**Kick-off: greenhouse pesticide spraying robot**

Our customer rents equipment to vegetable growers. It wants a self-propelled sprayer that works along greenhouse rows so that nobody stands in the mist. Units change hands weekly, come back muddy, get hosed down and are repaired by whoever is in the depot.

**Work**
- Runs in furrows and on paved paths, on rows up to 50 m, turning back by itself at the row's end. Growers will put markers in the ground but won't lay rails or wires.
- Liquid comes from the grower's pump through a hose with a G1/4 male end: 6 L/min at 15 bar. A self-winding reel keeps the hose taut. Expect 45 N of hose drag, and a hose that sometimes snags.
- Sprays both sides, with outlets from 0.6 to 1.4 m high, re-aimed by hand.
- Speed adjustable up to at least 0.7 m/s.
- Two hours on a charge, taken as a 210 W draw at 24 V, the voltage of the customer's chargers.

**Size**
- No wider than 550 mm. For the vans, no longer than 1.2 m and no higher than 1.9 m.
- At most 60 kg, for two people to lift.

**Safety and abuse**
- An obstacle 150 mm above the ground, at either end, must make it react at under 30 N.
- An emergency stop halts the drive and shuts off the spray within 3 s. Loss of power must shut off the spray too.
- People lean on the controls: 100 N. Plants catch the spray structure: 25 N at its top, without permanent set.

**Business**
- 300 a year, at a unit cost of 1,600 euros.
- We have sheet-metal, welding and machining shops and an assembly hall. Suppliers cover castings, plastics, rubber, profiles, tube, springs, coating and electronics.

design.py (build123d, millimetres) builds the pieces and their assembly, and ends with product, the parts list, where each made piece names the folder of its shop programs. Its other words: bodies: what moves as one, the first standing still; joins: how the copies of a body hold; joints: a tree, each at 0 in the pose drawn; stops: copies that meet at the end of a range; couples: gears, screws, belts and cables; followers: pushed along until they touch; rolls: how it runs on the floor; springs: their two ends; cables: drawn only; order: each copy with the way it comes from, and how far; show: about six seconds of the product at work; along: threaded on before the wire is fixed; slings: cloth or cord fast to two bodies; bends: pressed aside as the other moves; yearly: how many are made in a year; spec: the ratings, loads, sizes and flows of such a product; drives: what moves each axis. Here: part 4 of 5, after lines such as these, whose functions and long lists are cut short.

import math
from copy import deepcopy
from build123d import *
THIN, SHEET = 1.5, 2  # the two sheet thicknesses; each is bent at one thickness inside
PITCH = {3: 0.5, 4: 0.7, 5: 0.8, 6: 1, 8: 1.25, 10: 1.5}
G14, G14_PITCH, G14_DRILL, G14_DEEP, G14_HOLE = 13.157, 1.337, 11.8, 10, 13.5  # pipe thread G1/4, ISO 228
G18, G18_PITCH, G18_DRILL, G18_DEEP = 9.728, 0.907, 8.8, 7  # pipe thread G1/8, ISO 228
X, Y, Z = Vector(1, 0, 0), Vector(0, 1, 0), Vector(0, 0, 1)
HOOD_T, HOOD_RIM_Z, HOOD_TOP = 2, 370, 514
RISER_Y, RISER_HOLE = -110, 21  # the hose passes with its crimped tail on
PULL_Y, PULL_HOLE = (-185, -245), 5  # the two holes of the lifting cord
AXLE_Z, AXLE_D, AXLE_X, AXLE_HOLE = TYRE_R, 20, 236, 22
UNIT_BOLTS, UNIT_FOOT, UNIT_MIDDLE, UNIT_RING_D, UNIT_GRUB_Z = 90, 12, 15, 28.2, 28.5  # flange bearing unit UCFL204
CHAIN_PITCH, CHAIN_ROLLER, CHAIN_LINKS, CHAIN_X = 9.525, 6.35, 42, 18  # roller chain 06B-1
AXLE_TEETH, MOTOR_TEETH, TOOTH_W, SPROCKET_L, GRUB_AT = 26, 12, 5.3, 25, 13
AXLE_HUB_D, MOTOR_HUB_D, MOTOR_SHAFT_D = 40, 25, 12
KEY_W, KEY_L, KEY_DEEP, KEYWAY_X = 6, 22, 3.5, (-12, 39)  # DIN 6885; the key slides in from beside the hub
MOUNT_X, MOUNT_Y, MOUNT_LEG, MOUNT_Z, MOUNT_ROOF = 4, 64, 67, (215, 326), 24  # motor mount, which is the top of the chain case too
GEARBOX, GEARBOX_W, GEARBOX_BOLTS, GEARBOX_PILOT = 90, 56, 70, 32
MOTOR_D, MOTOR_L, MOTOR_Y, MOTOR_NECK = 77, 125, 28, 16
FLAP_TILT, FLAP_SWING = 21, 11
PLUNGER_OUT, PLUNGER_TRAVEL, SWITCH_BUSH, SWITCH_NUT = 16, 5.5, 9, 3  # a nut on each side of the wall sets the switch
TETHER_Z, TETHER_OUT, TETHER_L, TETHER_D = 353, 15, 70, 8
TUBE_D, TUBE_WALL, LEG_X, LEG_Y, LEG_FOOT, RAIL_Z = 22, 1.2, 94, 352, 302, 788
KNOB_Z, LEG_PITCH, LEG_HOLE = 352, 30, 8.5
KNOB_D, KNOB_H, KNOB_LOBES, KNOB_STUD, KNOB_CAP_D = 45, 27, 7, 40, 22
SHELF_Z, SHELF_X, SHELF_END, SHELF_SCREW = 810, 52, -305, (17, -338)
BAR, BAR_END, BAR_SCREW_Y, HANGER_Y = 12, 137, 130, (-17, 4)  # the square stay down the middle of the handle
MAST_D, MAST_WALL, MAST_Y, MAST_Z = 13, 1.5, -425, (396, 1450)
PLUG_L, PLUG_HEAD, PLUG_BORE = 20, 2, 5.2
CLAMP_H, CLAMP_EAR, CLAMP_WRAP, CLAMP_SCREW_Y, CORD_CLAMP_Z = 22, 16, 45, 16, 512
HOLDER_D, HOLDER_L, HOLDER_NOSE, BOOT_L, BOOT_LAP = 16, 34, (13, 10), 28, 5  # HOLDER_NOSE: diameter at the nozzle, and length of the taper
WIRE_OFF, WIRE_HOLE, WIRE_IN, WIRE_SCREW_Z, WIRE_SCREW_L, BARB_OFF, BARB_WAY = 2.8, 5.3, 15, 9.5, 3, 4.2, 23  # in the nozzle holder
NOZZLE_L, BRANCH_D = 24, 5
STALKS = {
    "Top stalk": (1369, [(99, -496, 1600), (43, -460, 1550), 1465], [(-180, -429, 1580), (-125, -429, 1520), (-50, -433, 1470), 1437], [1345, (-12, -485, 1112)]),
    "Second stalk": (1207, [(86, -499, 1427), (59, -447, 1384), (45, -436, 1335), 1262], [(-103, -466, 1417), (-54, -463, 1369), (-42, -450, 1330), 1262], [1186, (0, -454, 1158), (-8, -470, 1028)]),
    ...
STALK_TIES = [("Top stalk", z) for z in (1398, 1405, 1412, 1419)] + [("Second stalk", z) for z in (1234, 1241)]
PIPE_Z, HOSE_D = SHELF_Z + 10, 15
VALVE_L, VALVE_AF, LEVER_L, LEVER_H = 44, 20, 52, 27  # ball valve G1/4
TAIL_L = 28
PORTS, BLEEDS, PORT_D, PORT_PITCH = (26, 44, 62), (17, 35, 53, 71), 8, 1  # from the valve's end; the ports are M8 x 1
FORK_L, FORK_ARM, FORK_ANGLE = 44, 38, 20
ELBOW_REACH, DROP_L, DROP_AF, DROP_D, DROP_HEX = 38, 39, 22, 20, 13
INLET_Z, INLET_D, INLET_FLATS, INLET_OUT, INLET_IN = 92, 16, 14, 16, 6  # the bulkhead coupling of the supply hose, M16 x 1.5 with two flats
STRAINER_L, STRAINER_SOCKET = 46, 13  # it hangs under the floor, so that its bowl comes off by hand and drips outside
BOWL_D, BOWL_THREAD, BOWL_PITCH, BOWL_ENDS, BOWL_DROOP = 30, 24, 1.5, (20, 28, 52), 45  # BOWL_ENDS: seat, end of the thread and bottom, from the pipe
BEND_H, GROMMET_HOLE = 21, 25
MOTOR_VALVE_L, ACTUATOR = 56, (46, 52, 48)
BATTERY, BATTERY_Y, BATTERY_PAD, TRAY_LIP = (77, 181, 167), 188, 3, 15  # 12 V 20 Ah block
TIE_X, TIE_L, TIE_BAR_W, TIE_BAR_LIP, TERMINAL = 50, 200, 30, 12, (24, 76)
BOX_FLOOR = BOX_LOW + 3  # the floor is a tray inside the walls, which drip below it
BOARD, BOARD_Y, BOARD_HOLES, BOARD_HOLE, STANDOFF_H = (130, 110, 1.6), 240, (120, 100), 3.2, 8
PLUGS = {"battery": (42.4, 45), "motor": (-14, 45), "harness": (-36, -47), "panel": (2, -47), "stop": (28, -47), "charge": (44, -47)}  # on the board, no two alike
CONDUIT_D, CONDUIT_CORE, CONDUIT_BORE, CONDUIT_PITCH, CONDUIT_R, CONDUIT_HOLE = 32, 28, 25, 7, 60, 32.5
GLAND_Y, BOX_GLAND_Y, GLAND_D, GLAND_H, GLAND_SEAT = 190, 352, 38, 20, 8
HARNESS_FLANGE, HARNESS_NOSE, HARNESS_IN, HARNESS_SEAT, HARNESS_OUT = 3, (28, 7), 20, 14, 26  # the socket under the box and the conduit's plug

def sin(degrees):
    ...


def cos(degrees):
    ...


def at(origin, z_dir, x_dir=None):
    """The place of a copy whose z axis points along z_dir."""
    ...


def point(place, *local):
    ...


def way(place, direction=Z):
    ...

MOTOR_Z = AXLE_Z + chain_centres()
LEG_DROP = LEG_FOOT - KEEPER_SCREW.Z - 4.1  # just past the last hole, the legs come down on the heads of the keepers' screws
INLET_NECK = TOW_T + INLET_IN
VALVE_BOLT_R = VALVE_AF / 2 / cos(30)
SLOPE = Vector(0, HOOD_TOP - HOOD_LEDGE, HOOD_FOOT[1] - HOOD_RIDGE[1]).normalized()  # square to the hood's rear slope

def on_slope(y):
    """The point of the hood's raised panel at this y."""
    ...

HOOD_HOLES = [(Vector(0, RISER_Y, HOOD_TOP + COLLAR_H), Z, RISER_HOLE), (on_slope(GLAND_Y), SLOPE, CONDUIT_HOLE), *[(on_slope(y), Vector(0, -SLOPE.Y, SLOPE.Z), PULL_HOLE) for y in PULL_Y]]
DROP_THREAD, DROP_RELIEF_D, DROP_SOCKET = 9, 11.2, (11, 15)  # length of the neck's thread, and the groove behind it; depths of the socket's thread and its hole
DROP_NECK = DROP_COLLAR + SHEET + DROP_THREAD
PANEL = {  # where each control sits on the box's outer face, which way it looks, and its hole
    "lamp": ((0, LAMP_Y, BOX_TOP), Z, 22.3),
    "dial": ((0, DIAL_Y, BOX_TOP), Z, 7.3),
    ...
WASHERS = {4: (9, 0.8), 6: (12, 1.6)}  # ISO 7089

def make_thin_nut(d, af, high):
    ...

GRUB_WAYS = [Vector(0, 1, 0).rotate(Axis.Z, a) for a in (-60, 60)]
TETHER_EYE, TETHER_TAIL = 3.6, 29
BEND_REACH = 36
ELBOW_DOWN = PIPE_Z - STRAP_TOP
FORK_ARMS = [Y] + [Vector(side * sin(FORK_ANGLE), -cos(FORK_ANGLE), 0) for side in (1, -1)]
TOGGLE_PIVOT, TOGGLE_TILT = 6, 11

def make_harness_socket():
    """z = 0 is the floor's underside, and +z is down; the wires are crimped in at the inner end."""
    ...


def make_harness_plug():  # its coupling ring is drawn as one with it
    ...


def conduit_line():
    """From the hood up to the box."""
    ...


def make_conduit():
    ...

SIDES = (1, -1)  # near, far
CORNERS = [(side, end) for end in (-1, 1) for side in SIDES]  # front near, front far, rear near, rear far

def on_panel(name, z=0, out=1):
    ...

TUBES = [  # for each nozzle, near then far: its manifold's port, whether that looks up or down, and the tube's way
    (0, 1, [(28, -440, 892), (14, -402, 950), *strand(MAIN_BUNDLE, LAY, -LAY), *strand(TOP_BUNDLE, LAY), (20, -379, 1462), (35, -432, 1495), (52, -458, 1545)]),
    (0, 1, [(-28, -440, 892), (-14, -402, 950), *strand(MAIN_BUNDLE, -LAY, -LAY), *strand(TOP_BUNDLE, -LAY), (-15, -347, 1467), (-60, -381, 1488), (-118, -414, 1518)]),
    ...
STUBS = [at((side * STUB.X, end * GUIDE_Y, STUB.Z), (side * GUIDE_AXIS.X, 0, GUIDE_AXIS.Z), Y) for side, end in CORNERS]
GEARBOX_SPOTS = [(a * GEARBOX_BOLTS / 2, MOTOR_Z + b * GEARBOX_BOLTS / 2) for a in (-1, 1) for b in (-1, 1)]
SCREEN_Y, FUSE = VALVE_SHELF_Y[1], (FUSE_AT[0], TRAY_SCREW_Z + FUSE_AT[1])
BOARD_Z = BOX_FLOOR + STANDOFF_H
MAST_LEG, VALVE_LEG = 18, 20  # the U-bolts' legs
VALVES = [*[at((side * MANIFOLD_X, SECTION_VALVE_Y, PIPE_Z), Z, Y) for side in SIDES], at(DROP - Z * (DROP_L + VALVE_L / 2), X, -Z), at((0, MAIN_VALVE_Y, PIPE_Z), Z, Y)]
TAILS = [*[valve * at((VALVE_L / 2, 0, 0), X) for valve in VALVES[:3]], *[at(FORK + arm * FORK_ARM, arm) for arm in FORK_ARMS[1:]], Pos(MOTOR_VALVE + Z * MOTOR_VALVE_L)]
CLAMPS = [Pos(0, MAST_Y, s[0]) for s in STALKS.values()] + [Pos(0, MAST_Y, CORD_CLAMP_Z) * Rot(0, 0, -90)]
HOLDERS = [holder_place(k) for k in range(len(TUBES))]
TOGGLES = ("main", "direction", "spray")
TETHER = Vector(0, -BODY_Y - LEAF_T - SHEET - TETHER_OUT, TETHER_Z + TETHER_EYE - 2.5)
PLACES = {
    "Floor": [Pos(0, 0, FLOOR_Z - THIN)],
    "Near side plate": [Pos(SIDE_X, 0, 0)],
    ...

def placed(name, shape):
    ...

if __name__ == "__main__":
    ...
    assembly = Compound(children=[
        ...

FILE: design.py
        *placed("Gland nut", make_thin_nut(CONDUIT_D, 38, 6)),  # Gland nut
        *placed("Harness socket", make_harness_socket()),  # Harness socket
        *placed("Harness nut", make_thin_nut(CONDUIT_D, 38, 6)),  # Harness nut
        *placed("Harness plug", make_harness_plug()),  # Harness plug
        *placed("Conduit", make_conduit()),  # Conduit
    ])

# The pieces
STEEL, PLATE_STEEL, AXLE_STEEL, STAINLESS, TURNED_STAINLESS = "steel DC01", "mild steel S235", "steel C45", "stainless steel 304", "stainless steel 303"
ALUMINIUM, SHEET_ALUMINIUM, BRASS = "aluminium 6063-T6", "aluminium 5052-H32", "brass C360"
BRACKET_STEEL, ASA, POLYPROPYLENE, ACETAL, EPDM = "structural steel S355", "ASA", "PP", "acetal (POM)", "rubber EPDM"
RED, GREY, WIRE, ZINC, BRIGHT, SATIN, BLACK, BLACK_RUBBER = "#c4262c paint", "#98a2b2 paint", "#22252b paint", "zinc steel", "stainless steel", "#d5dae2 paint", "black plastic", "black rubber"
BEARING = "two-bolt flange bearing UCFL204, bore 20"
GEARMOTOR = "right-angle DC gear motor 24 V 150 W, 3000 rpm, 0.45 ohm, gearbox 30:1, 10 N m, shaft 12, with two-channel Hall encoder"
DRIVE_WHEEL = "pneumatic wheel 13 x 5.00-6, turf tread, plain hub with cross hole, bore 20"
GUIDE_WHEEL = "solid wheel 190 x 32, bore 16, plain bearing"
HINGE = "stainless butt hinge 138 x 90 x 2"
LIMIT_SWITCH = "sealed limit switch with panel plunger M12, pretravel 0.4, travel 5.5, 1 NC, 24 V 5 A, IP67"
MOTOR_BALL_VALVE = "motorised ball valve G1/4, normally closed by spring return, 24 V 5 W actuator, 2 N m, 2 s, 20 bar, PTFE seats, FKM seals"
BULKHEAD = "bulkhead coupling M16 x 1.5 with two flats and lock nut, G1/4 female to male, 40 bar"
BOWL_STRAINER = "T strainer G1/4 with screw-off bowl, 80 mesh, FKM seal, 20 bar"
HOSE_ELBOW = "crimped hose elbow G1/4 for 8.5 mm hose, 20 bar"
BALL_VALVE = "ball valve G1/4, male to female, lever, DN 8, 30 bar"
STAR_KNOB = "star knob 45 with M8 x 40 stud"
HOSE_SPRING = "tension spring 11 x 0.8 x 110 with eyes and end cap"
NOZZLE = "hollow-cone nozzle G1/8 with cap, screen, swirl core, FKM seal and ceramic tip, 0.5 L/min at 15 bar, for up to 20 bar"
CABLE_TIE = "cable tie 3.6 x 140, nylon, 180 N"
TOGGLE = "sealed toggle switch M12, on-off, SPST, 20 A 24 V"
POTENTIOMETER = "sealed rotary potentiometer 16 mm, 10k linear, D shaft, M7"
LAMP = "dome signal lamp 68 mm, LED 24 V 1 W, M22"
STOP_BUTTON = "sealed emergency stop switch M22, mushroom head 30, twist release, 1 NC, 24 V 3 A"
START_BUTTON = "sealed momentary switch M16, flush button, 24 V 3 A"
SOCKET = "sealed circular panel socket M16, 2 female contacts, 7 A, IP67, for the charger"
HARNESS_SOCKET, HARNESS_PLUG = [f"keyed circular {kind}, 4 x 25 A and 10 x 5 A, IP67" for kind in ("panel socket M32, pins", "plug with screw ring and conduit adapter 32, female contacts")]
TERMINAL_BOOT = "rubber terminal boot for a 12 mm post"
GLAND = "conduit gland M32, push-in, with strain relief for the wires"


def made(folder, material, finish, **more):
    return {"folder": folder, "material": material, "finish": finish, **more}


def standard(name):
    return {"bought": name, "material": STAINLESS, "finish": BRIGHT}


def bought(name, material, finish, grams, *threads, **more):
    return {"bought": name, "material": material, "finish": finish, "grams": grams, **({"threads": list(threads)} if threads else {}), **more}


def thread(male, d, start, end, pitch=None):
    return {"male": male, "d": d, "pitch": pitch or PITCH[d], "from": list(start), "to": list(end)}


def pipe(male, start, end):
    return thread(male, G14, start, end, G14_PITCH)


def washered_screw(d, length):
    return bought(f"button head screw M{d} x {length} with captive washer", STAINLESS, BRIGHT, {4: 1.9, 6: 5.5}[d], thread(True, d, (0, 0, 0), (0, 0, WASHERS[d][1] - length)))


def panel_nut(name, d, pitch, high):
    return bought(name, BRASS, "nickel", round(d * high / 25, 1), thread(False, d, (0, 0, 0), (0, 0, high), pitch))


def u_bolt(name, inner, leg):
    return bought(name, STAINLESS, BRIGHT, round(leg / 3), *[thread(True, 4, (side * (inner + 2), 0, -leg), (side * (inner + 2), 0, -3)) for side in SIDES])


PIECES = {
    "Floor": made("floor", STEEL, RED),
    "Near side plate": made("near_side_plate", STEEL, RED),
    "Far side plate": made("far_side_plate", STEEL, RED),
    "Near panel": made("near_panel", SHEET_ALUMINIUM, RED),
    "Far panel": made("far_panel", SHEET_ALUMINIUM, RED),
    "Cross plate": made("cross_plate", STEEL, RED),
    "Battery tray": made("battery_tray", STEEL, RED),
    "End cap": made("end_cap", STEEL, RED),
    "Corner strip": made("corner_strip", PLATE_STEEL, ZINC),
    "Cap screw": washered_screw(6, 14),
    "Cap nut": standard("ISO7040 M6"),
    "Hood": made("hood", ASA, "#2b2d33 plastic"),
    "Bearing housing": bought(BEARING, "cast iron", "green paint", 300),
    "Bearing outer ring": bought(BEARING, "bearing steel 100Cr6 with rubber seals", "bright steel", 88),
    "Bearing inner ring": bought(BEARING, "bearing steel 100Cr6", "bright steel", 72, *[thread(False, 5, w * UNIT_RING_D / 2 + Z * (UNIT_GRUB_Z + 0.5), w * AXLE_D / 2 + Z * (UNIT_GRUB_Z + 0.5)) for w in GRUB_WAYS]),
    "Bearing grub screw": standard("ISO4026 M5x5"),
    "Bearing bolt": standard("ISO4017 M10x30"),
    "Bearing washer": standard("ISO7089 M10"),
    "Bearing nut": standard("ISO7040 M10"),
    "Axle": made("axle", AXLE_STEEL, ZINC),
    "V-ring": bought("V-ring seal VA-20", "rubber NBR", BLACK_RUBBER, 2),
    "Axle sprocket": bought("sprocket 06B-1, 26 teeth, bore 20, keyway 6", "steel C45", "steel", 330, thread(False, 6, (AXLE_HUB_D / 2, 0, GRUB_AT), (AXLE_D / 2 + 2.8, 0, GRUB_AT))),
    "Axle key": bought("parallel key DIN 6885 A 6 x 6 x 22", "steel C45", "steel", 6),
    "Axle set screw": standard("ISO4026 M6x8"),
    "Motor mount": made("motor_mount", STEEL, ZINC),
    "Gearmotor": bought(GEARMOTOR, "aluminium", "dark grey paint", 3240, *[thread(False, 6, (0, y, z - MOTOR_Z), (-14, y, z - MOTOR_Z)) for y, z in GEARBOX_SPOTS]),
    "Gearmotor shaft": bought(GEARMOTOR, "steel C45", "steel", 65),
    "Motor screw": standard("ISO7380 M6x12"),
    "Motor key": bought("parallel key DIN 6885 A 4 x 4 x 20", "steel C45", "steel", 2),
    "Motor sprocket": bought("sprocket 06B-1, 12 teeth, bore 12, keyway 4", "steel C45", "steel", 85, thread(False, 4, (MOTOR_HUB_D / 2, 0, GRUB_AT), (MOTOR_SHAFT_D / 2 + 1.85, 0, GRUB_AT))),
    "Motor set screw": standard("ISO4026 M4x5"),
    "Chain": bought("roller chain 06B-1, simplex, 42 pitches with connecting link", "steel", "steel", 165),
    "Chain cover": made("chain_cover", POLYPROPYLENE, BLACK),
    "Cover screw": standard("ISO7380 M4x8"),
    "Cover nut": standard("CLINCH M4"),
    "Mount screw": washered_screw(6, 14),
    "Mount nut": standard("ISO7040 M6"),
    "Drive tyre": bought(DRIVE_WHEEL, "rubber NR", "#303138 rubber", 1700),
    "Drive rim": bought(DRIVE_WHEEL, "steel DC01", "#e8e6e0 paint", 1000),
    "Tyre valve": bought(DRIVE_WHEEL, "brass", "#8a7a62 paint", 12),
    "Cross pin": bought("clevis pin ISO 2341 B 6 x 40", "steel C45", ZINC, 10),
    "R-clip": bought("R-clip 1.6", "stainless spring steel 301", "brass", 1, flexible=True),
    "Guide bracket": made("guide_bracket", BRACKET_STEEL, ZINC),
    "Mirrored guide bracket": made("mirrored_guide_bracket", BRACKET_STEEL, ZINC),
    "Guide stay": made("guide_stay", STAINLESS, BRIGHT),
    "Bracket washer": standard("ISO7089 M10"),
    "Bracket bolt": standard("ISO4017 M10x25"),
    "Bracket nut": standard("ISO7040 M10"),
    "Scraper": made("scraper", STEEL, "black paint"),
    "Scraper bolt": standard("ISO4017 M8x16"),
    "Scraper nut": standard("ISO7040 M8"),
    "Guide sleeve": made("guide_sleeve", TURNED_STAINLESS, BRIGHT),
    "Guide tyre": bought(GUIDE_WHEEL, "rubber NR", "#34363f rubber", 260),
    "Guide centre": bought(GUIDE_WHEEL, "PA6", "white plastic", 120),
    "Stub washer": standard("ISO7089 M10"),
    "Stub bolt": standard("ISO4017 M10x90"),
    "Stub nut": standard("ISO7040 M10"),
    "Hinge leaf": bought(HINGE, STAINLESS, BRIGHT, 145),
    "Hinge swing leaf": bought(HINGE, STAINLESS, BRIGHT, 110),
    "Hinge screw": washered_screw(6, 14),
    "Hinge nut": standard("ISO7040 M6"),
    "Flap": made("flap", SHEET_ALUMINIUM, SATIN),
    "Rear flap": made("flap", SHEET_ALUMINIUM, "#262a38 paint"),
    "Flap screw": washered_screw(6, 14),
    "Flap nut": standard("ISO7040 M6"),
    "Skirt": made("skirt", SHEET_ALUMINIUM, SATIN),
    "Flap bar": made("flap_bar", ALUMINIUM, "aluminium"),
    "Flap bar screw": standard("ISO7380 M6x16"),
    "Flap bar nut": standard("ISO7040 M6"),
    "Edge strip": made("edge_strip", EPDM, "#2c3446 rubber"),
    "Flap pad": made("flap_pad", EPDM, BLACK_RUBBER),
    "Striker": made("striker", STAINLESS, BRIGHT),
    "Striker screw": washered_screw(4, 12),
    "Striker nut": standard("ISO10511 M4"),
    "Spring seat": made("spring_seat", ACETAL, "white plastic"),
    "Seat screw": standard("ISO7380 M5x12"),
    "Flap spring": made("flap_spring", STAINLESS, BRIGHT),
    "Buffer": bought("rubber stop 16 x 15 with M6 stud", "rubber NR on a steel stud", BLACK_RUBBER, 9, thread(True, 6, (0, 0, 0), (0, 0, -12))),
    "Buffer nut": standard("ISO7040 M6"),
    "Cushion": bought("cellular polyurethane buffer 32 x 50 on a plate with M6 stud", "polyurethane foam", "#d8c48a rubber", 26, thread(True, 6, (0, 0, 0), (0, 0, -12))),
    "Cushion nut": standard("ISO7040 M6"),
    "Limit switch": bought(LIMIT_SWITCH, "PBT-GF30", BLACK, 50, thread(True, 12, (0, 0, -THIN - SWITCH_NUT), (0, 0, SWITCH_BUSH), 1)),
    "Switch plunger": bought(LIMIT_SWITCH, STAINLESS, BRIGHT, 6),
    "Switch nut": panel_nut(LIMIT_SWITCH, 12, 1, SWITCH_NUT),
    "Keeper": made("keeper", STAINLESS, BRIGHT),
    "Keeper screw": standard("ISO7380 M6x14"),
    "Keeper nut": standard("ISO7040 M6"),
    "Anchor pad": made("anchor_pad", POLYPROPYLENE, BLACK),
    "Spring post": bought("grooved post for tension springs, M5", "stainless steel 303", BRIGHT, 9, thread(True, 5, (0, 0, 0), (0, 0, -13))),
    "Post nut": standard("ISO7040 M5"),
    "Tether spring": bought("tension spring 8 x 0.7 with eyes, free length 95", "stainless spring steel 301", "#8d8480 paint", 7),
    "Tow plate": made("tow_plate", BRACKET_STEEL, ZINC),
    "Tow screw": standard("ISO4017 M6x16"),
    "Tow nut": standard("ISO7040 M6"),
    "Inlet coupling": bought(BULKHEAD, "stainless steel 316", BRIGHT, 52, thread(True, INLET_D, (0, 0, 0), (0, 0, -INLET_NECK), 1.5), pipe(True, (0, 0, -INLET_NECK), (0, 0, -INLET_NECK - G14_DEEP)), pipe(False, (0, 0, INLET_OUT), (0, 0, INLET_OUT - 12))),
    "Inlet nut": bought(BULKHEAD, "stainless steel 316", BRIGHT, 9, thread(False, INLET_D, (0, 0, 0), (0, 0, 5), 1.5)),
    "Inlet elbow": bought(HOSE_ELBOW, BRASS, "nickel", 60, pipe(True, (0, 0, 0), (0, 0, -G14_DEEP - SHEET))),
    "Grommet": bought("rubber grommet for a 25 mm hole, 25 x 18, 1.5 mm panel", EPDM, BLACK_RUBBER, 2),
    "Strainer": bought(BOWL_STRAINER, "stainless steel 316", BRIGHT, 150, pipe(False, (0, 0, 0), (0, 0, STRAINER_SOCKET)), pipe(False, (0, 0, STRAINER_L), (0, 0, STRAINER_L - STRAINER_SOCKET)), thread(True, BOWL_THREAD, (BOWL_ENDS[0], 0, STRAINER_L / 2), (BOWL_ENDS[1], 0, STRAINER_L / 2), BOWL_PITCH)),
    "Strainer bowl": bought(BOWL_STRAINER, "PA6-GF30", BLACK, 20, thread(False, BOWL_THREAD, (0, 0, BOWL_ENDS[0]), (0, 0, BOWL_ENDS[1] + 1), BOWL_PITCH)),
    "Valve shelf": made("valve_shelf", STAINLESS, BRIGHT),
    "Motor valve": bought(MOTOR_BALL_VALVE, "stainless steel 316", "blue plastic", 330, pipe(False, (0, 0, 0), (0, 0, 12)), pipe(False, (0, 0, MOTOR_VALVE_L), (0, 0, MOTOR_VALVE_L - 12))),
    "Motor valve ball": bought(MOTOR_BALL_VALVE, "stainless steel 316", BRIGHT, 13),
    "Hose elbow": bought(HOSE_ELBOW, BRASS, "nickel", 60, pipe(True, (0, 0, 0), (0, 0, -G14_DEEP - SHEET))),
    "Hose tail": bought("crimped swivel hose tail G1/4 for 8.5 mm hose, 20 bar", BRASS, "nickel", 35, pipe(True, (0, 0, 0), (0, 0, -G14_DEEP))),
    "Splash screen": made("splash_screen", POLYPROPYLENE, BLACK),
    "Fuse holder": bought("sealed blade fuse holder with 20 A fuse, 32 V", "PA6", BLACK, 20),
    "Screen screw": standard("ISO7380 M4x12"),
    "Screen nut": standard("ISO10511 M4"),
    "Battery pad": made("battery_pad", EPDM, BLACK_RUBBER),
    "Battery": bought("sealed lead-acid battery 12 V 20 Ah, 181 x 77 x 167", "ABS", BLACK, 5900),
    "Plus boot": bought(TERMINAL_BOOT, EPDM, "red rubber", 2),
    "Minus boot": bought(TERMINAL_BOOT, EPDM, BLACK_RUBBER, 2),
    "Battery bar": made("battery_bar", STEEL, ZINC),
    "Battery rod": standard("ROD M6x200"),
    "Battery nut": standard("ISO7040 M6"),
    "Saddle": made("saddle", ALUMINIUM, "aluminium"),
    "Saddle screw": standard("ISO10642 M4x12"),
    "Knob": bought(STAR_KNOB, "PA6-GF30 on a stainless stud", BLACK, 45, thread(True, 8, (0, 0, 0), (0, 0, -KNOB_STUD))),
    "Knob cap": bought(STAR_KNOB, "PA6", "#f08a50 plastic", 2),
    "Hoop": made("hoop", STAINLESS, "chrome"),
    "Leg plug": bought("flush rubber plug for 22 x 1.2 tube, with drain hole", "rubber EPDM", BLACK_RUBBER, 3),
    "Short grip": bought("self-adhesive grip tape, 0.9 m", "rubber EPDM", "#3a3c44 rubber", 15),
    "Long grip": bought("self-adhesive grip tape, 1.5 m", "rubber EPDM", "#3a3c44 rubber", 25),
    "Front strap": made("front_strap", STAINLESS, BRIGHT),
    "Rear strap": made("rear_strap", STAINLESS, BRIGHT),
    "Box carrier": made("box_carrier", STAINLESS, BRIGHT),
    "Mast plate": made("mast_plate", STAINLESS, BRIGHT),
    "Leg strap": made("leg_strap", STAINLESS, BRIGHT),
    "Strap screw": standard("ISO7380 M6x35"),
    "Strap spacer": bought("spacer sleeve 10 x 6.4 x 20", STAINLESS, BRIGHT, 7),
    "Strap nut": standard("ISO7040 M6"),
    "Mast stay": made("mast_stay", ALUMINIUM, "aluminium"),
    "Stay screw": standard("ISO7380 M5x12"),
    "Stay end screw": standard("ISO7380 M6x14"),
    "Eye screw": bought("eye screw M4 x 10", STAINLESS, BRIGHT, 3, thread(True, 4, (0, 0, 0), (0, 0, -10))),
    "Hose spring": bought(HOSE_SPRING, "stainless spring steel 301", BRIGHT, 14),
    "Spring cap": bought(HOSE_SPRING, "PP", "#e8582a plastic", 1),
    "Spring ring": bought("split ring 12 x 1.2", STAINLESS, BRIGHT, 0.3),
    "Hose ring": bought("split ring 24 x 1.6", STAINLESS, BRIGHT, 1),
    "Hose chain": bought("chain DIN 5685 C 2 x 22, 4 links", STAINLESS, BRIGHT, 6),
    "Snap hook": bought("snap hook 56 x 4", STAINLESS, BRIGHT, 12),
    "Mast holder": made("mast_holder", STAINLESS, BRIGHT),
    "Shelf screw": standard("ISO7380 M6x12"),
    "Shelf nut": standard("ISO7040 M6"),
    "Mast strut": made("mast_strut", STAINLESS, BRIGHT),
    "Strut screw": standard("ISO7380 M5x12"),
    "Strut nut": standard("ISO7040 M5"),
    "Mast": made("mast", STAINLESS, BRIGHT),
    "Mast U-bolt": u_bolt("U-bolt M4 for 13 mm tube", MAST_D / 2, MAST_LEG),
    "Valve U-bolt": u_bolt("U-bolt M4 for 23 mm tube", VALVE_BOLT_R, VALVE_LEG),
    "U-bolt nut": standard("ISO10511 M4"),
    "Mast plug": made("mast_plug", TURNED_STAINLESS, BRIGHT),
    "Guard ring": made("guard_ring", "stainless spring steel 301", WIRE),
    "Top stalk": made("top_stalk", PLATE_STEEL, WIRE),
    "Second stalk": made("second_stalk", PLATE_STEEL, WIRE),
    "Third stalk": made("third_stalk", PLATE_STEEL, WIRE),
    "Fourth stalk": made("fourth_stalk", PLATE_STEEL, WIRE),
    "Fifth stalk": made("fifth_stalk", PLATE_STEEL, WIRE),
    "Bottom stalk": made("bottom_stalk", PLATE_STEEL, WIRE),
    "Stalk clamp": made("stalk_clamp", STAINLESS, BRIGHT),
    "Clamp screw": standard("ISO7380 M5x16"),
    "Clamp nut": standard("ISO7040 M5"),
    "Stalk tie": bought(CABLE_TIE, "PA6", BLACK, 0.5, flexible=True),
    "Nozzle holder": made("nozzle_holder", BRASS, WIRE),
    "Wire screw": standard("ISO4026 M4x3"),
    "Holder boot": bought("rubber connector boot 16 x 33", EPDM, "#22252b rubber", 1.5),
    "Barb": bought("barb fitting M5 with ferrule and seal, for 5 x 3 tube, 20 bar", BRASS, "blackened steel", 2, thread(True, 5, (0, 0, 0), (0, 0, -5))),
    "Nozzle": bought(NOZZLE, "acetal (POM)", "#30333a plastic", 4, thread(True, G18, (0, 0, 0), (0, 0, -G18_DEEP), G18_PITCH)),
    "Bundle tie": bought(CABLE_TIE, "PA6", BLACK, 0.5, flexible=True),
    "Tube tie": bought(CABLE_TIE, "PA6", BLACK, 0.5, flexible=True),
    "Manifold": made("manifold", BRASS, "brass"),
    "Manifold plug": bought("hexagon plug G1/4, 20 bar", BRASS, "nickel", 35, pipe(True, (0, 0, 0), (0, 0, -8))),
    "Tube fitting": bought("compression fitting M8 x 1 for 5 x 3 tube, 20 bar", BRASS, "nickel", 9, thread(True, PORT_D, (0, 0, 0), (0, 0, -6), PORT_PITCH)),
    "Bleed screw": bought("sealing screw M4 x 6, button head with FKM seal, 20 bar", STAINLESS, BRIGHT, 0.9, thread(True, 4, (0, 0, 0), (0, 0, -6))),
    "Valve body": bought(BALL_VALVE, BRASS, "#a08a68 paint", 90, pipe(True, (-VALVE_L / 2, 0, 0), (-VALVE_L / 2 - G14_DEEP, 0, 0)), pipe(False, (VALVE_L / 2, 0, 0), (VALVE_L / 2 - G14_DEEP - 1, 0, 0))),
    "Green lever": bought(BALL_VALVE, STAINLESS, "#12806e plastic", 25),
    "Red lever": bought(BALL_VALVE, STAINLESS, "#b82444 plastic", 25),
    "Fork": bought("Y-piece G1/4, female, 20 bar", BRASS, "nickel", 120, *[pipe(False, arm * reach, arm * (reach - G14_DEEP - 1)) for arm, reach in zip(FORK_ARMS, (FORK_L, FORK_ARM, FORK_ARM))]),
    "Street elbow": bought("street elbow G1/4, long, 20 bar", BRASS, "nickel", 70, pipe(True, (0, -ELBOW_REACH, 0), (0, -ELBOW_REACH - G14_DEEP, 0)), pipe(False, (0, 0, -ELBOW_DOWN), (0, 0, G14_DEEP + 1 - ELBOW_DOWN))),
    "Drop pipe": made("drop_pipe", TURNED_STAINLESS, BRIGHT, threads=[pipe(True, (0, 0, DROP_NECK), (0, 0, DROP_NECK - DROP_THREAD)), pipe(False, (0, 0, -DROP_L), (0, 0, DROP_SOCKET[0] - DROP_L))]),
    "Control box": made("control_box", SHEET_ALUMINIUM, GREY),
    "Box hanger": made("box_hanger", STAINLESS, BRIGHT),
    "Hanger rivet": bought("stainless blind rivet ISO 15983 4.8 x 10, grip 4 to 6", STAINLESS, BRIGHT, 2, set=True),
    "Carrier washer": standard("ISO7089 M5"),
    "Carrier screw": standard("ISO7380 M5x12"),
    "Carrier nut": standard("ISO7040 M5"),
    "Box floor": made("box_floor", SHEET_ALUMINIUM, GREY),
    "Box gasket": bought("self-adhesive closed-cell foam tape 14 x 3, 0.75 m", "EPDM foam", BLACK_RUBBER, 5),
    "Clinch nut": standard("CLINCH M4"),
    "Box screw": standard("ISO7380 M4x10"),
    "Apron strip": made("apron_strip", SHEET_ALUMINIUM, GREY),
    "Apron": made("apron", EPDM, BLACK_RUBBER),
    "Standoff": standard("STANDOFF M3x8"),
    "Board": made("board", "FR4", "green"),
    "Board screw": standard("ISO7380 M3x6"),
    "Toggle switch": bought(TOGGLE, "bakelite", BLACK, 21, thread(True, 12, (0, 0, -THIN), (0, 0, 10.5), 1)),
    "Toggle nut": {**panel_nut(TOGGLE, 12, 1, 9), "finish": BLACK},
    "Toggle lever": bought(TOGGLE, BRASS, BLACK, 2.5),
    "Potentiometer": bought(POTENTIOMETER, "zinc steel", ZINC, 6.5, thread(True, 7, (0, 0, -THIN), (0, 0, 5.5), 0.75)),
    "Potentiometer shaft": bought(POTENTIOMETER, "aluminium", "aluminium", 2),
    "Potentiometer nut": panel_nut(POTENTIOMETER, 7, 0.75, 2.5),
    "Dial": bought("push-on control knob for 6 mm D shaft", "ABS", BLACK, 4),
    "Lamp": bought(LAMP, "PC", "#eef1f6 plastic", 60, thread(True, 22, (0, 0, 0), (0, 0, -14), 1.5)),
    "Lamp nut": panel_nut(LAMP, 22, 1.5, 5),
    "Stop button": bought(STOP_BUTTON, "PA6", "yellow plastic", 31, thread(True, 22, (0, 0, 0), (0, 0, -12), 1.5)),
    "Stop head": bought(STOP_BUTTON, "PA6", "red plastic", 9),
    "Stop nut": panel_nut(STOP_BUTTON, 22, 1.5, 5),
    "Start button": bought(START_BUTTON, STAINLESS, BRIGHT, 14, thread(True, 16, (0, 0, 0), (0, 0, -12), 1)),
    "Start plunger": bought(START_BUTTON, "PA6", "green plastic", 2),
    "Start nut": panel_nut(START_BUTTON, 16, 1, 3),
    "Charging socket": bought(SOCKET, "zinc", "nickel", 10, thread(True, 16, (0, 0, 0), (0, 0, -12), 1)),
    "Socket nut": panel_nut(SOCKET, 16, 1, 3),
    "Socket cap": bought("rubber cap on a ball chain, for a 16 mm socket", EPDM, BLACK_RUBBER, 3),
    "Gland": bought(GLAND, "PA6", "#aab2c0 plastic", 22, thread(True, CONDUIT_D, (0, 0, 0), (0, 0, -10), 1.5)),
    "Gland nut": panel_nut(GLAND, CONDUIT_D, 1.5, 6),
    "Harness socket": bought(HARNESS_SOCKET, "PA6-GF30", BLACK, 38, thread(True, CONDUIT_D, (0, 0, 0), (0, 0, -10), 1.5), thread(True, HARNESS_NOSE[0], (0, 0, HARNESS_FLANGE), (0, 0, HARNESS_FLANGE + HARNESS_NOSE[1]), 1.5)),
    "Harness nut": panel_nut(HARNESS_SOCKET, CONDUIT_D, 1.5, 6),
    "Harness plug": bought(HARNESS_PLUG, "PA6-GF30", "#667080 plastic", 32, thread(False, HARNESS_NOSE[0], (0, 0, HARNESS_FLANGE), (0, 0, HARNESS_FLANGE + HARNESS_NOSE[1] + 1), 1.5)),
    "Conduit": bought("flexible corrugated conduit 32 x 25, 0.33 m", "PP", "#aab2c0 plastic", 35, flexible=True, tube=CONDUIT_D),
}


def copies(name, *numbers):
    return [f"{name}-{n}" for n in numbers or range(1, len(PLACES[name]) + 1)]


def every(*names):
    return [copy for name in names for copy in copies(name)]


def share(k, of, *names):
    """Share k of `of` equal shares of the copies of these pieces."""
    return [copy for name in names for n, copy in enumerate(copies(name)) if n * of // len(PLACES[name]) == k]


def place_of(copy):
    name, _, number = copy.rpartition("-")
    return PLACES[name][int(number) - 1]


# What moves
FLAP_PIECES = ("Hinge swing leaf", "Flap screw", "Flap nut", "Flap bar", "Flap bar screw", "Flap bar nut", "Striker", "Striker screw", "Striker nut", "Spring seat", "Seat screw")
ON_NOZZLE = ("Nozzle holder", "Wire screw", "Holder boot", "Barb", "Nozzle")
END_NAMES, CORNER_NAMES = ("front", "rear"), ("front near", "front far", "rear near", "rear far")
LEVERS = dict(zip(("near section valve", "far section valve", "inlet valve", "main valve"), every("Green lever", "Red lever")))
FLAPS = every("Flap", "Rear flap")
STALK_NAMES = [name.lower() for name in STALKS]
BODIES = {
    "frame": ["Floor-1"],
    "axle": every("Axle", "Bearing inner ring", "Bearing grub screw", "V-ring", "Axle sprocket", "Axle key", "Axle set screw", "Drive tyre", "Drive rim", "Tyre valve"),
    # The wheels count with the axle; with their pins drawn they run free on it
    **{f"{side} cross pin": share(k, 2, "Cross pin", "R-clip") for k, side in enumerate(("near", "far"))},
    "motor shaft": every("Gearmotor shaft", "Motor key", "Motor sprocket", "Motor set screw"),
    **{f"{corner} guide wheel": share(k, 4, "Guide tyre", "Guide centre") for k, corner in enumerate(CORNER_NAMES)},
    "front flap": share(0, 2, *FLAP_PIECES) + every("Flap", "Skirt", "Edge strip"),
    "rear flap": share(1, 2, *FLAP_PIECES) + every("Rear flap", "Flap pad"),
    **{f"{end} switch": share(k, 2, "Switch plunger") for k, end in enumerate(END_NAMES)},
    "spray valve": every("Motor valve ball"),
    "strainer bowl": every("Strainer bowl"),
    **{f"{corner} knob": share(k, 4, "Knob", "Knob cap") for k, corner in enumerate(CORNER_NAMES)},
    "handle": every("Hoop", "Leg plug", "Short grip", "Long grip", "Front strap", "Rear strap", "Box carrier", "Mast plate", "Leg strap", "Strap screw", "Strap spacer", "Strap nut", "Mast stay", "Stay screw", "Stay end screw",
                    "Eye screw", "Spring ring", "Hose spring", "Spring cap", "Hose ring", "Hose chain", "Snap hook", "Mast holder", "Shelf screw", "Shelf nut", "Mast strut", "Strut screw", "Strut nut", "Mast", "Mast U-bolt", "Valve U-bolt", "U-bolt nut",
                    "Mast plug", "Guard ring", "Bundle tie", "Tube tie", "Manifold", "Manifold plug", "Tube fitting", "Bleed screw", "Valve body", "Fork", "Street elbow", "Drop pipe",
                    "Control box", "Box hanger", "Hanger rivet", "Carrier washer", "Carrier screw", "Carrier nut", "Box floor", "Box gasket", "Clinch nut", "Box screw", "Apron strip", "Apron", "Standoff", "Board", "Board screw", "Toggle switch", "Toggle nut",
                    "Potentiometer", "Potentiometer nut", "Lamp", "Lamp nut", "Stop button", "Stop nut", "Start button", "Start nut", "Charging socket", "Socket nut", "Socket cap", "Harness socket", "Harness nut", "Harness plug")
    + copies("Hose tail", 1, 2, 3, 4, 5) + share(6, 7, "Stalk clamp", "Clamp screw", "Clamp nut"),
    **{name.lower(): [f"{name}-1", *share(k, 7, "Stalk clamp", "Clamp screw", "Clamp nut"), *share(k, 6, *ON_NOZZLE), *[tie for tie, (on, _) in zip(copies("Stalk tie"), STALK_TIES) if on == name]] for k, name in enumerate(STALKS)},
    **{name: [lever] for name, lever in LEVERS.items()},
    **{f"{name} switch": [lever] for name, lever in zip(TOGGLES, copies("Toggle lever"))},
    "speed dial": every("Potentiometer shaft", "Dial"),
    "stop button": every("Stop head"),
    "start button": every("Start plunger"),
}
KNOB_OUT = 360 * (KNOB_STUD + 5) / PITCH[8]
BOWL_OUT = 360 * (BOWL_ENDS[1] - BOWL_ENDS[0] + 4) / BOWL_PITCH
STALK_RANGES = [((-26, 43), (-20, 38)), ((-8, 40), (-26, 9)), ((-82, 8), (-9, 26)), ((-51, 82), (-33, 33)), ((-33, 40), (-95, 22)), ((-3, 33), (-15, 29))]  # slide and turn, until a stalk meets its neighbour


def joint(name, kind, on, place, axis=Z, **more):
    return {"name": name, "type": kind, "on": on, "moves": name, "at": list(place.position), "axis": list(way(place, axis)), **more}


JOINTS = [
    joint("axle", "hinge", "frame", Pos(0, 0, AXLE_Z), X),
    *[joint(f"{side} cross pin", "hinge", "axle", place, holds_by="load") for side, place in zip(("near", "far"), PLACES["Cross pin"])],  # a pin may turn in its hole until the drive pinches it
    joint("motor shaft", "hinge", "frame", Pos(CHAIN_X, 0, MOTOR_Z), X),
    *[joint(f"{corner} guide wheel", "hinge", "frame", place) for corner, place in zip(CORNER_NAMES, PLACES["Guide tyre"])],
    *[joint(f"{end} flap", "hinge", "frame", place, X, range=[0, FLAP_SWING]) for end, place in zip(END_NAMES, PLACES["Hinge swing leaf"])],
    *[joint(f"{end} switch", "slide", "frame", place, -Z, range=[0, PLUNGER_TRAVEL]) for end, place in zip(END_NAMES, PLACES["Switch plunger"])],
    joint("spray valve", "hinge", "frame", PLACES["Motor valve ball"][0], X, range=[0, 90]),
    joint("strainer bowl", "screw", "frame", PLACES["Strainer bowl"][0], pitch=BOWL_PITCH, range=[0, BOWL_OUT], comes_out=True),
    *[joint(f"{corner} knob", "screw", "frame", place, pitch=PITCH[8], range=[0, KNOB_OUT], comes_out=True) for corner, place in zip(CORNER_NAMES, PLACES["Knob"])],
    joint("handle", "slide", "frame", Pos(LEG_X, -LEG_Y, KNOB_Z), range=[-LEG_DROP, LEG_PITCH], lifts_off=True, after={f"{corner} knob": KNOB_OUT for corner in CORNER_NAMES}, holds_by=["Knob-1", "Hoop-1"]),  # the knobs pin it at four heights, not in between
    # Each arm of a stalk is also bent by hand, about 90 degrees any way, and stays so; only the clamps are joints here
    *[joint(name, "turn-slide", "handle", CLAMPS[k], range={"slide": list(slide), "turn": list(turn)}, holds_by=[f"Stalk clamp-{k + 1}", "Mast-1"]) for k, (name, (slide, turn)) in enumerate(zip(STALK_NAMES, STALK_RANGES))],
    *[joint(name, "hinge", "handle", VALVES[k], -Z, range=[0, 90], holds_by=[lever, f"Valve body-{k + 1}"]) for k, (name, lever) in enumerate(LEVERS.items())],
    *[joint(f"{name} switch", "hinge", "handle", on_panel(name, TOGGLE_PIVOT), Y, range=[0, 2 * TOGGLE_TILT], holds_by=[f"Toggle lever-{k + 1}", f"Toggle switch-{k + 1}"]) for k, name in enumerate(TOGGLES)],
    joint("speed dial", "hinge", "handle", on_panel("dial"), -Z, range=[0, 300], holds_by=["Potentiometer shaft-1", "Potentiometer-1"]),
    joint("stop button", "slide", "handle", on_panel("stop"), -Z, range=[0, 5], holds_by=["Stop head-1", "Stop button-1"]),
    joint("start button", "slide", "handle", on_panel("start"), -Z, range=[0, 2.5]),
]
# Pipe threads are set with thread sealant, and screws in tapped holes with thread lock; the other screws have lock nuts
JOINS = [
    *[["Floor-1", other, "weld"] for other in every("Near side plate", "Far side plate", "Battery tray")],  # spot welds
    *[[cross, plate, "weld"] for cross in copies("Cross plate") for plate in every("Near side plate", "Far side plate")],  # spot welds
    *[["Hood-1", panel, "rests"] for panel in every("Near panel", "Far panel")],  # its rim laps the panels and the end caps
    *[[ring, "Axle-1", "press"] for ring in copies("V-ring")],
    *[[clip, pin, "snap"] for clip, pin in zip(copies("R-clip"), copies("Cross pin"))],
    ["Edge strip-1", "Skirt-1", "glue"], ["Apron-1", "Apron strip-1", "glue"], ["Box gasket-1", "Box floor-1", "glue"],
    *[[pad, "Rear flap-1", "glue"] for pad in copies("Flap pad")],
    *[[pad, tray, "glue"] for pad, tray in zip(copies("Battery pad"), copies("Battery tray"))],
    *[[grip, f"Hoop-{k % 2 + 1}", "glue"] for k, grip in enumerate(every("Short grip", "Long grip"))],
    ["Tether spring-1", "Spring post-1", "linked"], ["Spring ring-1", "Eye screw-1", "linked"], ["Spring ring-1", "Hose spring-1", "linked"], ["Hose ring-1", "Hose spring-1", "linked"],
    ["Hose chain-1", "Eye screw-2", "linked"], ["Snap hook-1", "Hose chain-1", "linked"],
    ["Mast plug-1", "Mast-1", "glue"], ["Guard ring-1", "Mast plug-1", "glue"],
    *[[f"Stalk clamp-{k + 1}", f"{name}-1", "clamp"] for k, name in enumerate(STALKS)], ["Stalk clamp-7", "Mast-1", "clamp"],
    *[[tie, f"{name}-1", "tie"] for tie, (name, _) in zip(copies("Stalk tie"), STALK_TIES)],
    *[[boot, holder, "press"] for boot, holder in zip(copies("Holder boot"), copies("Nozzle holder"))],
    *[[boot, f"Battery-{k % 2 + 1}", "press"] for k, boot in enumerate(every("Plus boot", "Minus boot"))],
    *[[nut, "Box floor-1", "press"] for nut in copies("Clinch nut")],
    *[[rivet, hoop, "stake"] for rivet, hoop in zip(copies("Hanger rivet"), copies("Hoop"))],
    *[[nut, "Motor mount-1", "press"] for nut in copies("Cover nut")],
    *[[insert, f"Hoop-{k % 2 + 1}", "press"] for k, insert in enumerate(copies("Leg plug"))],
    *[[standoff, "Box floor-1", "press"] for standoff in copies("Standoff")],
    ["Dial-1", "Potentiometer shaft-1", "press"], ["Socket cap-1", "Charging socket-1", "press"], ["Conduit-1", "Gland-1", "snap"], ["Grommet-1", "Floor-1", "snap"],
]


# The order of assembly
def put(names, direction, travel):
    return {"put": names if isinstance(names, list) else [names], "from": list(direction), "travel": travel}


def fit(names, travel=30):
    """Each copy comes in along its own z, as screws, nuts and washers do."""
    return [put(copy, way(place_of(copy)), travel) for copy in names]


def group(name, first, steps, direction, travel):
    return [{"group": name, "steps": [{"put": first if isinstance(first, list) else [first]}, *steps]}, put(f"@{name}", direction, travel)]


def in_place(names, how):
    return [{"put": [copy], "in_place": how} for copy in names]


def end_steps(k):
    out, flap = Y * (2 * k - 1), way(PLACES["Hinge swing leaf"][k])

    def mine(*names):
        return share(k, 2, *names)

    bar = fit(mine("Flap bar", "Flap bar screw", "Flap bar nut"))
    extras = [put("Skirt-1", flap, 30), *bar, *fit(copies("Edge strip"))] if k == 0 else [*bar, *fit(copies("Flap pad"))]
    striker = group(f"{END_NAMES[k]} striker", mine("Striker"), fit(mine("Spring seat", "Seat screw"), 13), -flap, 40)
    return [
        *group(f"{END_NAMES[k]} switch", mine("Limit switch", "Switch plunger"), fit(mine("Switch nut")[:1]), -out, 25), *fit(mine("Switch nut")[1:] + mine("Buffer", "Buffer nut", "Cushion", "Cushion nut")), *fit(mine("Flap spring"), 40),
        *group(f"{END_NAMES[k]} flap", FLAPS[k], [put(mine("Hinge leaf", "Hinge swing leaf"), -flap, 30), *fit(mine("Flap screw", "Flap nut")), *extras, *striker, *fit(mine("Striker screw", "Striker nut"))], out, 60),
        *fit(mine("Hinge screw", "Hinge nut", "Anchor pad", "Spring post", "Post nut")), *fit(mine("Keeper"), 90), *fit(mine("Keeper screw", "Keeper nut")),
    ]


def nozzle_steps(n):
    """Barb and branch tube go on the holder on the bench, before the wire is in the way."""
    along = way(HOLDERS[n])
    return [*group(f"nozzle {n + 1}", f"Nozzle holder-{n + 1}", [*fit(share(n, 12, "Barb", "Nozzle")), put(f"Holder boot-{n + 1}", -along, 20)], along, WIRE_IN + BOOT_L + 5), *fit([f"Wire screw-{n + 1}"], 8)]


def stalk_steps(k):
    name = list(STALKS)[k]
    nozzles = [step for n in (2 * k, 2 * k + 1) for step in nozzle_steps(n)]
    ring = [{"put": ["Guard ring-1"], "path": [[0, 40, 0], [0, 0, -480]]}, {"put": ["Mast plug-1"], "path": [[0, 0, -PLUG_L - 8], [0, 60, 0]]}] if k == 0 else []
    return [{"group": name.lower(), "steps": [{"put": [f"{name}-1"]}, *ring, put(f"Stalk clamp-{k + 1}", -Y, 60), *fit(share(k, 7, "Clamp screw", "Clamp nut")), *nozzles]},
            put(f"@{name.lower()}", Z if STALKS[name][0] > SHELF_Z else -Z, MAST_Z[1] - STALKS[name][0] + 300 if STALKS[name][0] > SHELF_Z else 400)]

def manifold_steps(k):
    fittings = fit([f"Manifold plug-{k + 1}", *copies("Tube fitting")[k::2], *share(k, 2, "Bleed screw")])
    valve = [put([f"Valve body-{k + 1}", f"Green lever-{k + 1}"], Y, 20), put(f"Valve U-bolt-{k + 1}", Y, 60), *fit([f"Hose tail-{k + 1}"])]
    return [{"group": f"manifold {k + 1}", "steps": [{"put": [f"Manifold-{k + 1}"]}, *fittings, *valve]}, {"put": [f"@manifold {k + 1}"], "path": [[0, 0, 12], [80 * SIDES[k], 0, 0]]}]


def control_steps(name, body, nut, outside):
    out = PANEL[name][1]
    return [put(body, out if outside else -out, 45 if outside else 32), *fit([nut], 45)]


BOX_STEPS = [
    *fit(copies("Carrier washer")), put(every("Box carrier", "Box hanger"), Z, 30), *fit(every("Carrier screw", "Carrier nut")),
    *[step for k, name in enumerate(TOGGLES) for step in control_steps(name, share(k, 3, "Toggle switch", "Toggle lever"), f"Toggle nut-{k + 1}", False)],
    *control_steps("dial", every("Potentiometer", "Potentiometer shaft"), "Potentiometer nut-1", False), *fit(["Dial-1"]),
    *control_steps("lamp", "Lamp-1", "Lamp nut-1", True), *control_steps("stop", every("Stop button", "Stop head"), "Stop nut-1", True),
    *control_steps("start", every("Start button", "Start plunger"), "Start nut-1", True), *control_steps("socket", "Charging socket-1", "Socket nut-1", True), *fit(["Socket cap-1"]),
    *group("box floor", "Box floor-1", [*fit(copies("Clinch nut"), 10), put(copies("Standoff"), -Z, 15), *fit(every("Board", "Board screw", "Harness socket", "Harness nut")), *in_place(["Box gasket-1"], "wound")], -Z, 40),
    *fit(every("Apron strip", "Box screw", "Apron")),
]
MAST_STEPS = [
    put("Mast-1", -Y, 30), *fit(copies("Mast U-bolt")), put("Mast strut-1", Y, 30), *fit(copies("U-bolt nut", 1, 2, 3, 4), 15),
    *[step for k in (3, 2, 1, 0, 4, 5) for step in stalk_steps(k)],
    *group("tether clamp", "Stalk clamp-7", fit(share(6, 7, "Clamp screw", "Clamp nut")), -Z, 160), *in_place(copies("Stalk tie"), "tied"),
    *manifold_steps(0), *manifold_steps(1), *fit(copies("U-bolt nut", 5, 6, 7, 8), 15),
]
HANDLE_STEPS = [
    put("Hoop-1", -Z, 30), put("Hoop-2", -Z, 30), put(copies("Leg plug"), -Z, 20), put("Front strap-2", -Z, 30), put("Mast stay-1", Y, 200), *fit(["Rear strap-1", *copies("Stay screw")]),
    put(copies("Strap spacer", 1, 2), Y, 40), *fit(copies("Strap screw", 1, 2), 40), *fit(copies("Strap nut", 1, 2)),
    *group("control box", "Control box-1", BOX_STEPS, -Z, 70), put(copies("Strap spacer", 3, 4), -Y, 40), *fit(copies("Strap screw", 3, 4), 40), *fit(copies("Strap nut", 3, 4) + copies("Hanger rivet")),
    *fit(["Mast plate-1", "Leg strap-1"]), put(copies("Strap spacer", 5, 6), -Z, 30), *fit(copies("Strap screw", 5, 6), 40), *fit(copies("Strap nut", 5, 6) + ["Stay end screw-1"]),
    *group("main valve", "Street elbow-1", [put(["Valve body-4", "Red lever-1"], -Y, 20), put("Fork-1", -Y, 20), *fit(copies("Hose tail", 4, 5))], Z, 30),
    put("Drop pipe-1", -Z, 45), put(["Valve body-3", "Green lever-3"], -Z, 20), *fit(["Hose tail-3"]),
    *group("mast", "Mast holder-1", MAST_STEPS, -Y, 120), *fit(every("Shelf screw", "Shelf nut", "Eye screw")), *fit(every("Strut screw", "Strut nut"), 15),
    put(every("Hose spring", "Spring cap"), -Z, 30), put("Snap hook-1", -Z, 30), *in_place(every("Spring ring", "Hose ring", "Hose chain"), "opened"), *in_place(every("Short grip", "Long grip"), "wound"),
]
ORDER = [
    {"put": ["Floor-1"]}, put(copies("Battery tray"), Z, 30), put("Near side plate-1", X, 30), put("Far side plate-1", -X, 30), put(copies("Cross plate"), Z, 240),
    *[put(share(k, 2, "Bearing housing", "Bearing outer ring", "Bearing inner ring"), Z, 270) for k in (0, 1)], *fit(every("Bearing bolt", "Bearing washer", "Bearing nut"), 32),
    put("Axle sprocket-1", Z, 280), put("Axle-1", -X, 2 * AXLE_X - 150), {"put": ["Axle key-1"], "path": [[KEYWAY_X[0] - KEYWAY_X[1] + KEY_L, 0, 0], [0, 0, 230]]},
    *fit(every("Axle set screw", "Bearing grub screw"), 15), *fit(copies("V-ring"), 170),
    *group("drive", "Motor mount-1", [*fit(copies("Cover nut"), 10), put(every("Gearmotor", "Gearmotor shaft"), -X, 45), *fit(every("Motor screw", "Motor key"), 15), *fit(every("Motor sprocket", "Motor set screw"))], Z, 260),
    *in_place(["Chain-1"], "wound"), *fit(copies("Mount screw", 1, 2, 3, 4) + copies("Mount nut", 1, 2, 3, 4), 15), *fit(every("Chain cover", "Cover screw")),
    put("End cap-1", -Y, 130), put("End cap-2", Y, 130), put(every("Near panel", "Far panel"), Z, 170), *fit(every("Cap screw", "Cap nut"), 15),
    put(copies("Corner strip"), Z, 170), *[put(f"Saddle-{k + 1}", X * side, 20) for k, (side, _) in enumerate(CORNERS)], *fit(copies("Saddle screw"), 15),
    put(every("Guide bracket", "Mirrored guide bracket"), -Z, 110), *[put(f"Guide stay-{k + 1}", X * side, 20) for k, (side, _) in enumerate(CORNERS)], *fit(copies("Scraper")),
    *fit(every("Bracket washer", "Bracket bolt", "Scraper bolt", "Scraper nut")), *fit(copies("Bracket nut"), 20),
    put("Grommet-1", -Z, 20), *group("inlet", "Tow plate-1", [*fit(every("Inlet coupling", "Inlet nut")), put(every("Strainer", "Strainer bowl"), -Y, 20), *fit(["Inlet elbow-1"], 20)], -Z, 70), *fit(every("Tow screw", "Tow nut"), 20),
    *end_steps(0), *end_steps(1),
    *fit(copies("Guide sleeve")), *[put(share(k, 4, "Guide tyre", "Guide centre"), way(stub), 50) for k, stub in enumerate(STUBS)], *fit(copies("Stub washer")), *fit(copies("Stub bolt"), 100), *fit(copies("Stub nut"), 20),
    *group("valve shelf", "Valve shelf-1", [put(every("Motor valve", "Motor valve ball"), Z, 20), *fit(["Hose elbow-1", "Hose tail-6"])], Z, 100), *fit(copies("Mount screw", 5, 6) + copies("Mount nut", 5, 6), 15),
    *group("splash screen", "Splash screen-1", fit(["Fuse holder-1", "Screen screw-3", "Screen nut-3"]), Z, 60), *fit(copies("Screen screw", 1, 2), 14), *[{"put": [f"Screen nut-{n}"], "path": [[0, 12 * n, 0], [0, 0, 200]]} for n in (1, 2)],
    put(copies("Battery pad"), Z, 20), {"put": ["Battery-1"], "path": [[0, 0, 13], [0, -45, 0], [0, 0, 270]]}, put("Battery-2", Z, 280), put(copies("Battery bar"), Z, 110), *fit(copies("Battery rod"), TIE_L + 5), *fit(copies("Battery nut") + every("Plus boot", "Minus boot")),
    *[put(share(k, 2, "Drive tyre", "Drive rim", "Tyre valve"), X * side, 150) for k, side in enumerate(SIDES)], *fit(copies("Cross pin"), 42), put(copies("R-clip"), Z, 15),
    *group("hood", "Hood-1", [*fit(every("Gland", "Gland nut")), put("Conduit-1", SLOPE, 30), put("Harness plug-1", Z, 30)], Z, 120),
    *group("handle", "Front strap-1", HANDLE_STEPS, Z, 250), *[put(share(k, 4, "Knob", "Knob cap"), way(place), KNOB_STUD + 10) for k, place in enumerate(PLACES["Knob"])],
    {"put": ["Tether spring-1"], "path": [[0, 0, 2.5 - TETHER_EYE], [0, -8, 0], [120, 0, 0]]}, *in_place(every("Bundle tie", "Tube tie"), "tied"),
]


# Hoses and wiring. The supply hose and the pump stay outside the house, with a self-winding reel that keeps the hose taut on the way back.
# To reach the fuse, the hood is lifted by its cord as far as the handle lets it; for this the wires are 150 longer below the gland than drawn
# For a change of batteries the harness is unplugged under the box, the riser is undone under the inlet valve, and the handle is lifted off.
def cable(d, finish, *runs):
    """Each run is a body and the points on it; a place gives a point and the way that the cable leaves it or comes to it."""
    return {"d": d, "finish": finish, "through": [[body, *([list(p[0]), list(p[1])] if isinstance(p, list) else [list(p)])] for body, *points in runs for p in points]}


def leaves(place, z):
    return [point(place, 0, 0, z), way(place)]


def enters(place, z):
    return [point(place, 0, 0, z), -way(place)]


def from_plug(name, x=0):
    pin = Vector(PLUGS[name][0] + x, BOARD_Y + PLUGS[name][1], BOARD_Z + BOARD[2] + 7)
    return [[pin, Z], pin + Z * 14]


def harness_pin(x, out):
    return Vector(x, BOX_GLAND_Y + out, BOX_FLOOR + HARNESS_IN)


def to_the_harness(x, out):
    return [harness_pin(x, out) + Vector(0, -16, 17), [harness_pin(x, out), -Z]]


def down_the_conduit(x, out, *onward):
    """The two runs of a wire from the harness plug, which rides on the handle, into the body."""
    line = Wire(conduit_line())
    points = [[line.position_at(u) + X * x - X.cross(line.tangent_at(u)) * out - SLOPE * 22 * (u == 0), -line.tangent_at(u)] for u in (1, 0.85, 0.66, 0.57, 0.48, 0.39, 0.27, 0.17, 0.1, 0.04, 0)]
    return ("handle", *points[:2]), ("frame", *points[2:], *onward)


def terminal(end, pole):
    """The top of the plus (1) or minus (-1) post of the front (0) or rear (1) battery, and the way up from it."""
    post = point(PLACES["Battery"][end], pole * TERMINAL[0], -TERMINAL[1], BATTERY[2] + 6)
    return [[post, Z], [post + Z * 10, Z]]


def to_terminal(end, pole):
    return [[where, -up] for where, up in terminal(end, pole)[::-1]]


def behind(name, z):
    return point(on_panel(name), 0, 0, -z)


def round_the_riser():
    """The wire that is wound on the riser where it rubs in its ring."""
    r, hose = HOSE_D / 2 + 0.6, at(*RISER_WRAP, X)
    return [[point(hose, r * cos(a), r * sin(a), (a / 360 - 2) * 3.5), way(hose, Vector(-sin(a), cos(a), 0.07))] for a in range(0, 4 * 360 + 1, 90)]


HOSE, TUBE = "#34363c rubber", "#22252b plastic"  # the hoses and the branch tubes are bought for 20 bar
RISER_WRAP = [Vector(0, -32, 652), Vector(0, cos(15), sin(15))]
ELBOW_MOUTH = at((0, 0, BEND_H), X)
HOSES = [
    cable(HOSE_D, HOSE, ("frame", leaves(PLACES["Inlet elbow"][0] * ELBOW_MOUTH, BEND_REACH), (-8, 303, 200), (-44, 308, 272), (-62, 268, 312), (-66, 190, 317), (-66, 60, 317), (-65, -25, 317), (-52, -64, 317), enters(PLACES["Hose elbow"][0] * ELBOW_MOUTH, BEND_REACH))),
    cable(HOSE_D, HOSE, ("frame", leaves(TAILS[5], TAIL_L - 4), [(0, RISER_Y, HOOD_TOP - 10), Z], [(0, RISER_Y, HOOD_TOP + 34), Z]),
          ("handle", (0, -85, 618), RISER_WRAP, [(0, HANGER_Y[0], 654), Y], [(0, HANGER_Y[1], 654), Y], (0, 48, 644), (0, 95, 623), (0, 131, 620), enters(TAILS[2], TAIL_L - 4))),
    *[cable(HOSE_D, HOSE, ("handle", leaves(TAILS[3 + k], TAIL_L - 4), (side * 36, -120, PIPE_Z - 3), (side * 34, -240, PIPE_Z - 2), enters(TAILS[k], TAIL_L - 4))) for k, side in enumerate(SIDES)],
    *[cable(BRANCH_D, TUBE, ("handle", leaves(fitting, 6), *points), (STALK_NAMES[k // 2], enters(barb, BOOT_L), enters(barb, 11))) for k, (fitting, barb, (_, _, points)) in enumerate(zip(PLACES["Tube fitting"], PLACES["Barb"], TUBES))],
]
CORDS = [
    cable(4, BLACK_RUBBER, ("frame", [on_slope(PULL_Y[0]) - HOOD_HOLES[2][1] * 6, HOOD_HOLES[2][1]], on_slope(sum(PULL_Y) / 2) + HOOD_HOLES[2][1] * 18, [on_slope(PULL_Y[1]) - HOOD_HOLES[2][1] * 6, -HOOD_HOLES[2][1]])),
    cable(1.5, BRIGHT, ("frame", TETHER + Z * (TETHER_TAIL + TETHER_L + 2 * TETHER_EYE)), ("handle", (8, MAST_Y + 22, CORD_CLAMP_Z - 24), (CLAMP_SCREW_Y, MAST_Y + 11, CORD_CLAMP_Z - 2))),
    cable(1.2, BRIGHT, ("handle", *round_the_riser())),
    cable(1.5, BRIGHT, ("handle", *[point(on_panel("socket"), 0, 0, out) + Vector(x, 0, -down) for x, out, down in ((0, 8.5, 3), (3, 8, 35), (5, 4, 62), (0, 2, 70), (-5, 2, 62), (-3, 2, 35), (0, 2, 11.5))])),  # the chain of the socket's cap
]
# Rails. 24 V: the two batteries in series (front plus to rear minus), through the 20 A fuse, the harness plug and the main switch to J1.
#        24 V control rail: from 24 V through the 2 A fuse F1, for the regulator, the lamp and the stop button.
#        24 V stop rail: from the control rail through the stop button (J5), 0.25 A. It feeds the relays K1 and K2 and the spray valve; without it
#        the choppers are off, the relays put the motor on the 1 ohm brake resistor R1 (16 A at most), and the valve's spring shuts the spray.
#        5 V: regulator U3, 40 mA, for the controller U1, the gate driver, the current limit, the encoder, the dial and the switches.
#        Charging, 4 A: socket, J6, 5 A fuse F2 and blocking diode D2, to the fused side of the main switch; the socket is dead without a charger.
# Gear motor: relays K1 and K2, choppers Q4 and Q5, J2, 2 x 2.5 mm2; 9 A rated, and held to 16 A (40 N m) by U4 to U6. To stop, both relays drop and the choppers
# bridge R1 as the speed falls; a relay pulls in only at rest. Spray valve: Q2, J3, 0.2 A. Lamp: Q3, J4.
# Inputs of U1: the motor's encoder and both flap switches, normally closed (J3); direction, dial, start and spray mode (J4).
# The cycle: start sends the cart out with the valve open; the leading flap reverses it, and the other flap stops it and shuts the valve.
# U1 holds the set speed by the encoder and counts the way. It runs at 0.4 m/s until it knows the row's length, and over the last metre before each end:
# from there it stops in 25 mm, of the 40 (front) and 31 (rear) that the flaps give after they trip. A stake missed by a metre shuts all off. U1's firmware is left out
# The cables of motor, valve and flap switches have two cores each, the encoder's four; in the box the last ten run as one cable.
RED_WIRE, GREY_WIRE, LEAD_PITCH = "red plastic", "grey plastic", 2.5
LEAD_COLOURS = ("white plastic", "blue plastic", "yellow plastic")
PANEL_LEADS = {  # each control's plug, the place of its first pin there, and the way of its two leads (three to the dial)
    "direction": ("panel", -12.5, [(-24, 270, 746), behind("direction", 28)]),
    "lamp": ("panel", -7.5, [(-6, 255, 752), behind("lamp", 14)]),
    "dial": ("panel", -2.5, [(2, 250, 751), (2, 295, 753), (0, 335, 760), behind("dial", 6) - Y * 16]),
    "start": ("panel", 5, [(14, 260, 751), (22, 335, 758), behind("start", 26)]),
    "spray": ("panel", 10, [(30, 265, 752), behind("spray", 28)]),
    "stop": ("stop", -1.25, [(18, 236, 758), (-16, 274, 758), (-26, 325, 757), behind("stop", 40)]),
}
FUSE_LEADS = [[Vector(FUSE[0], SCREEN_Y + SHEET + 20, FUSE[1] - down), -Y] for down in (40, 22)]
MOTOR_BACK = Vector(MOUNT_X - GEARBOX_W / 2, MOTOR_Y, MOTOR_Z + GEARBOX / 2 + MOTOR_NECK + MOTOR_L)
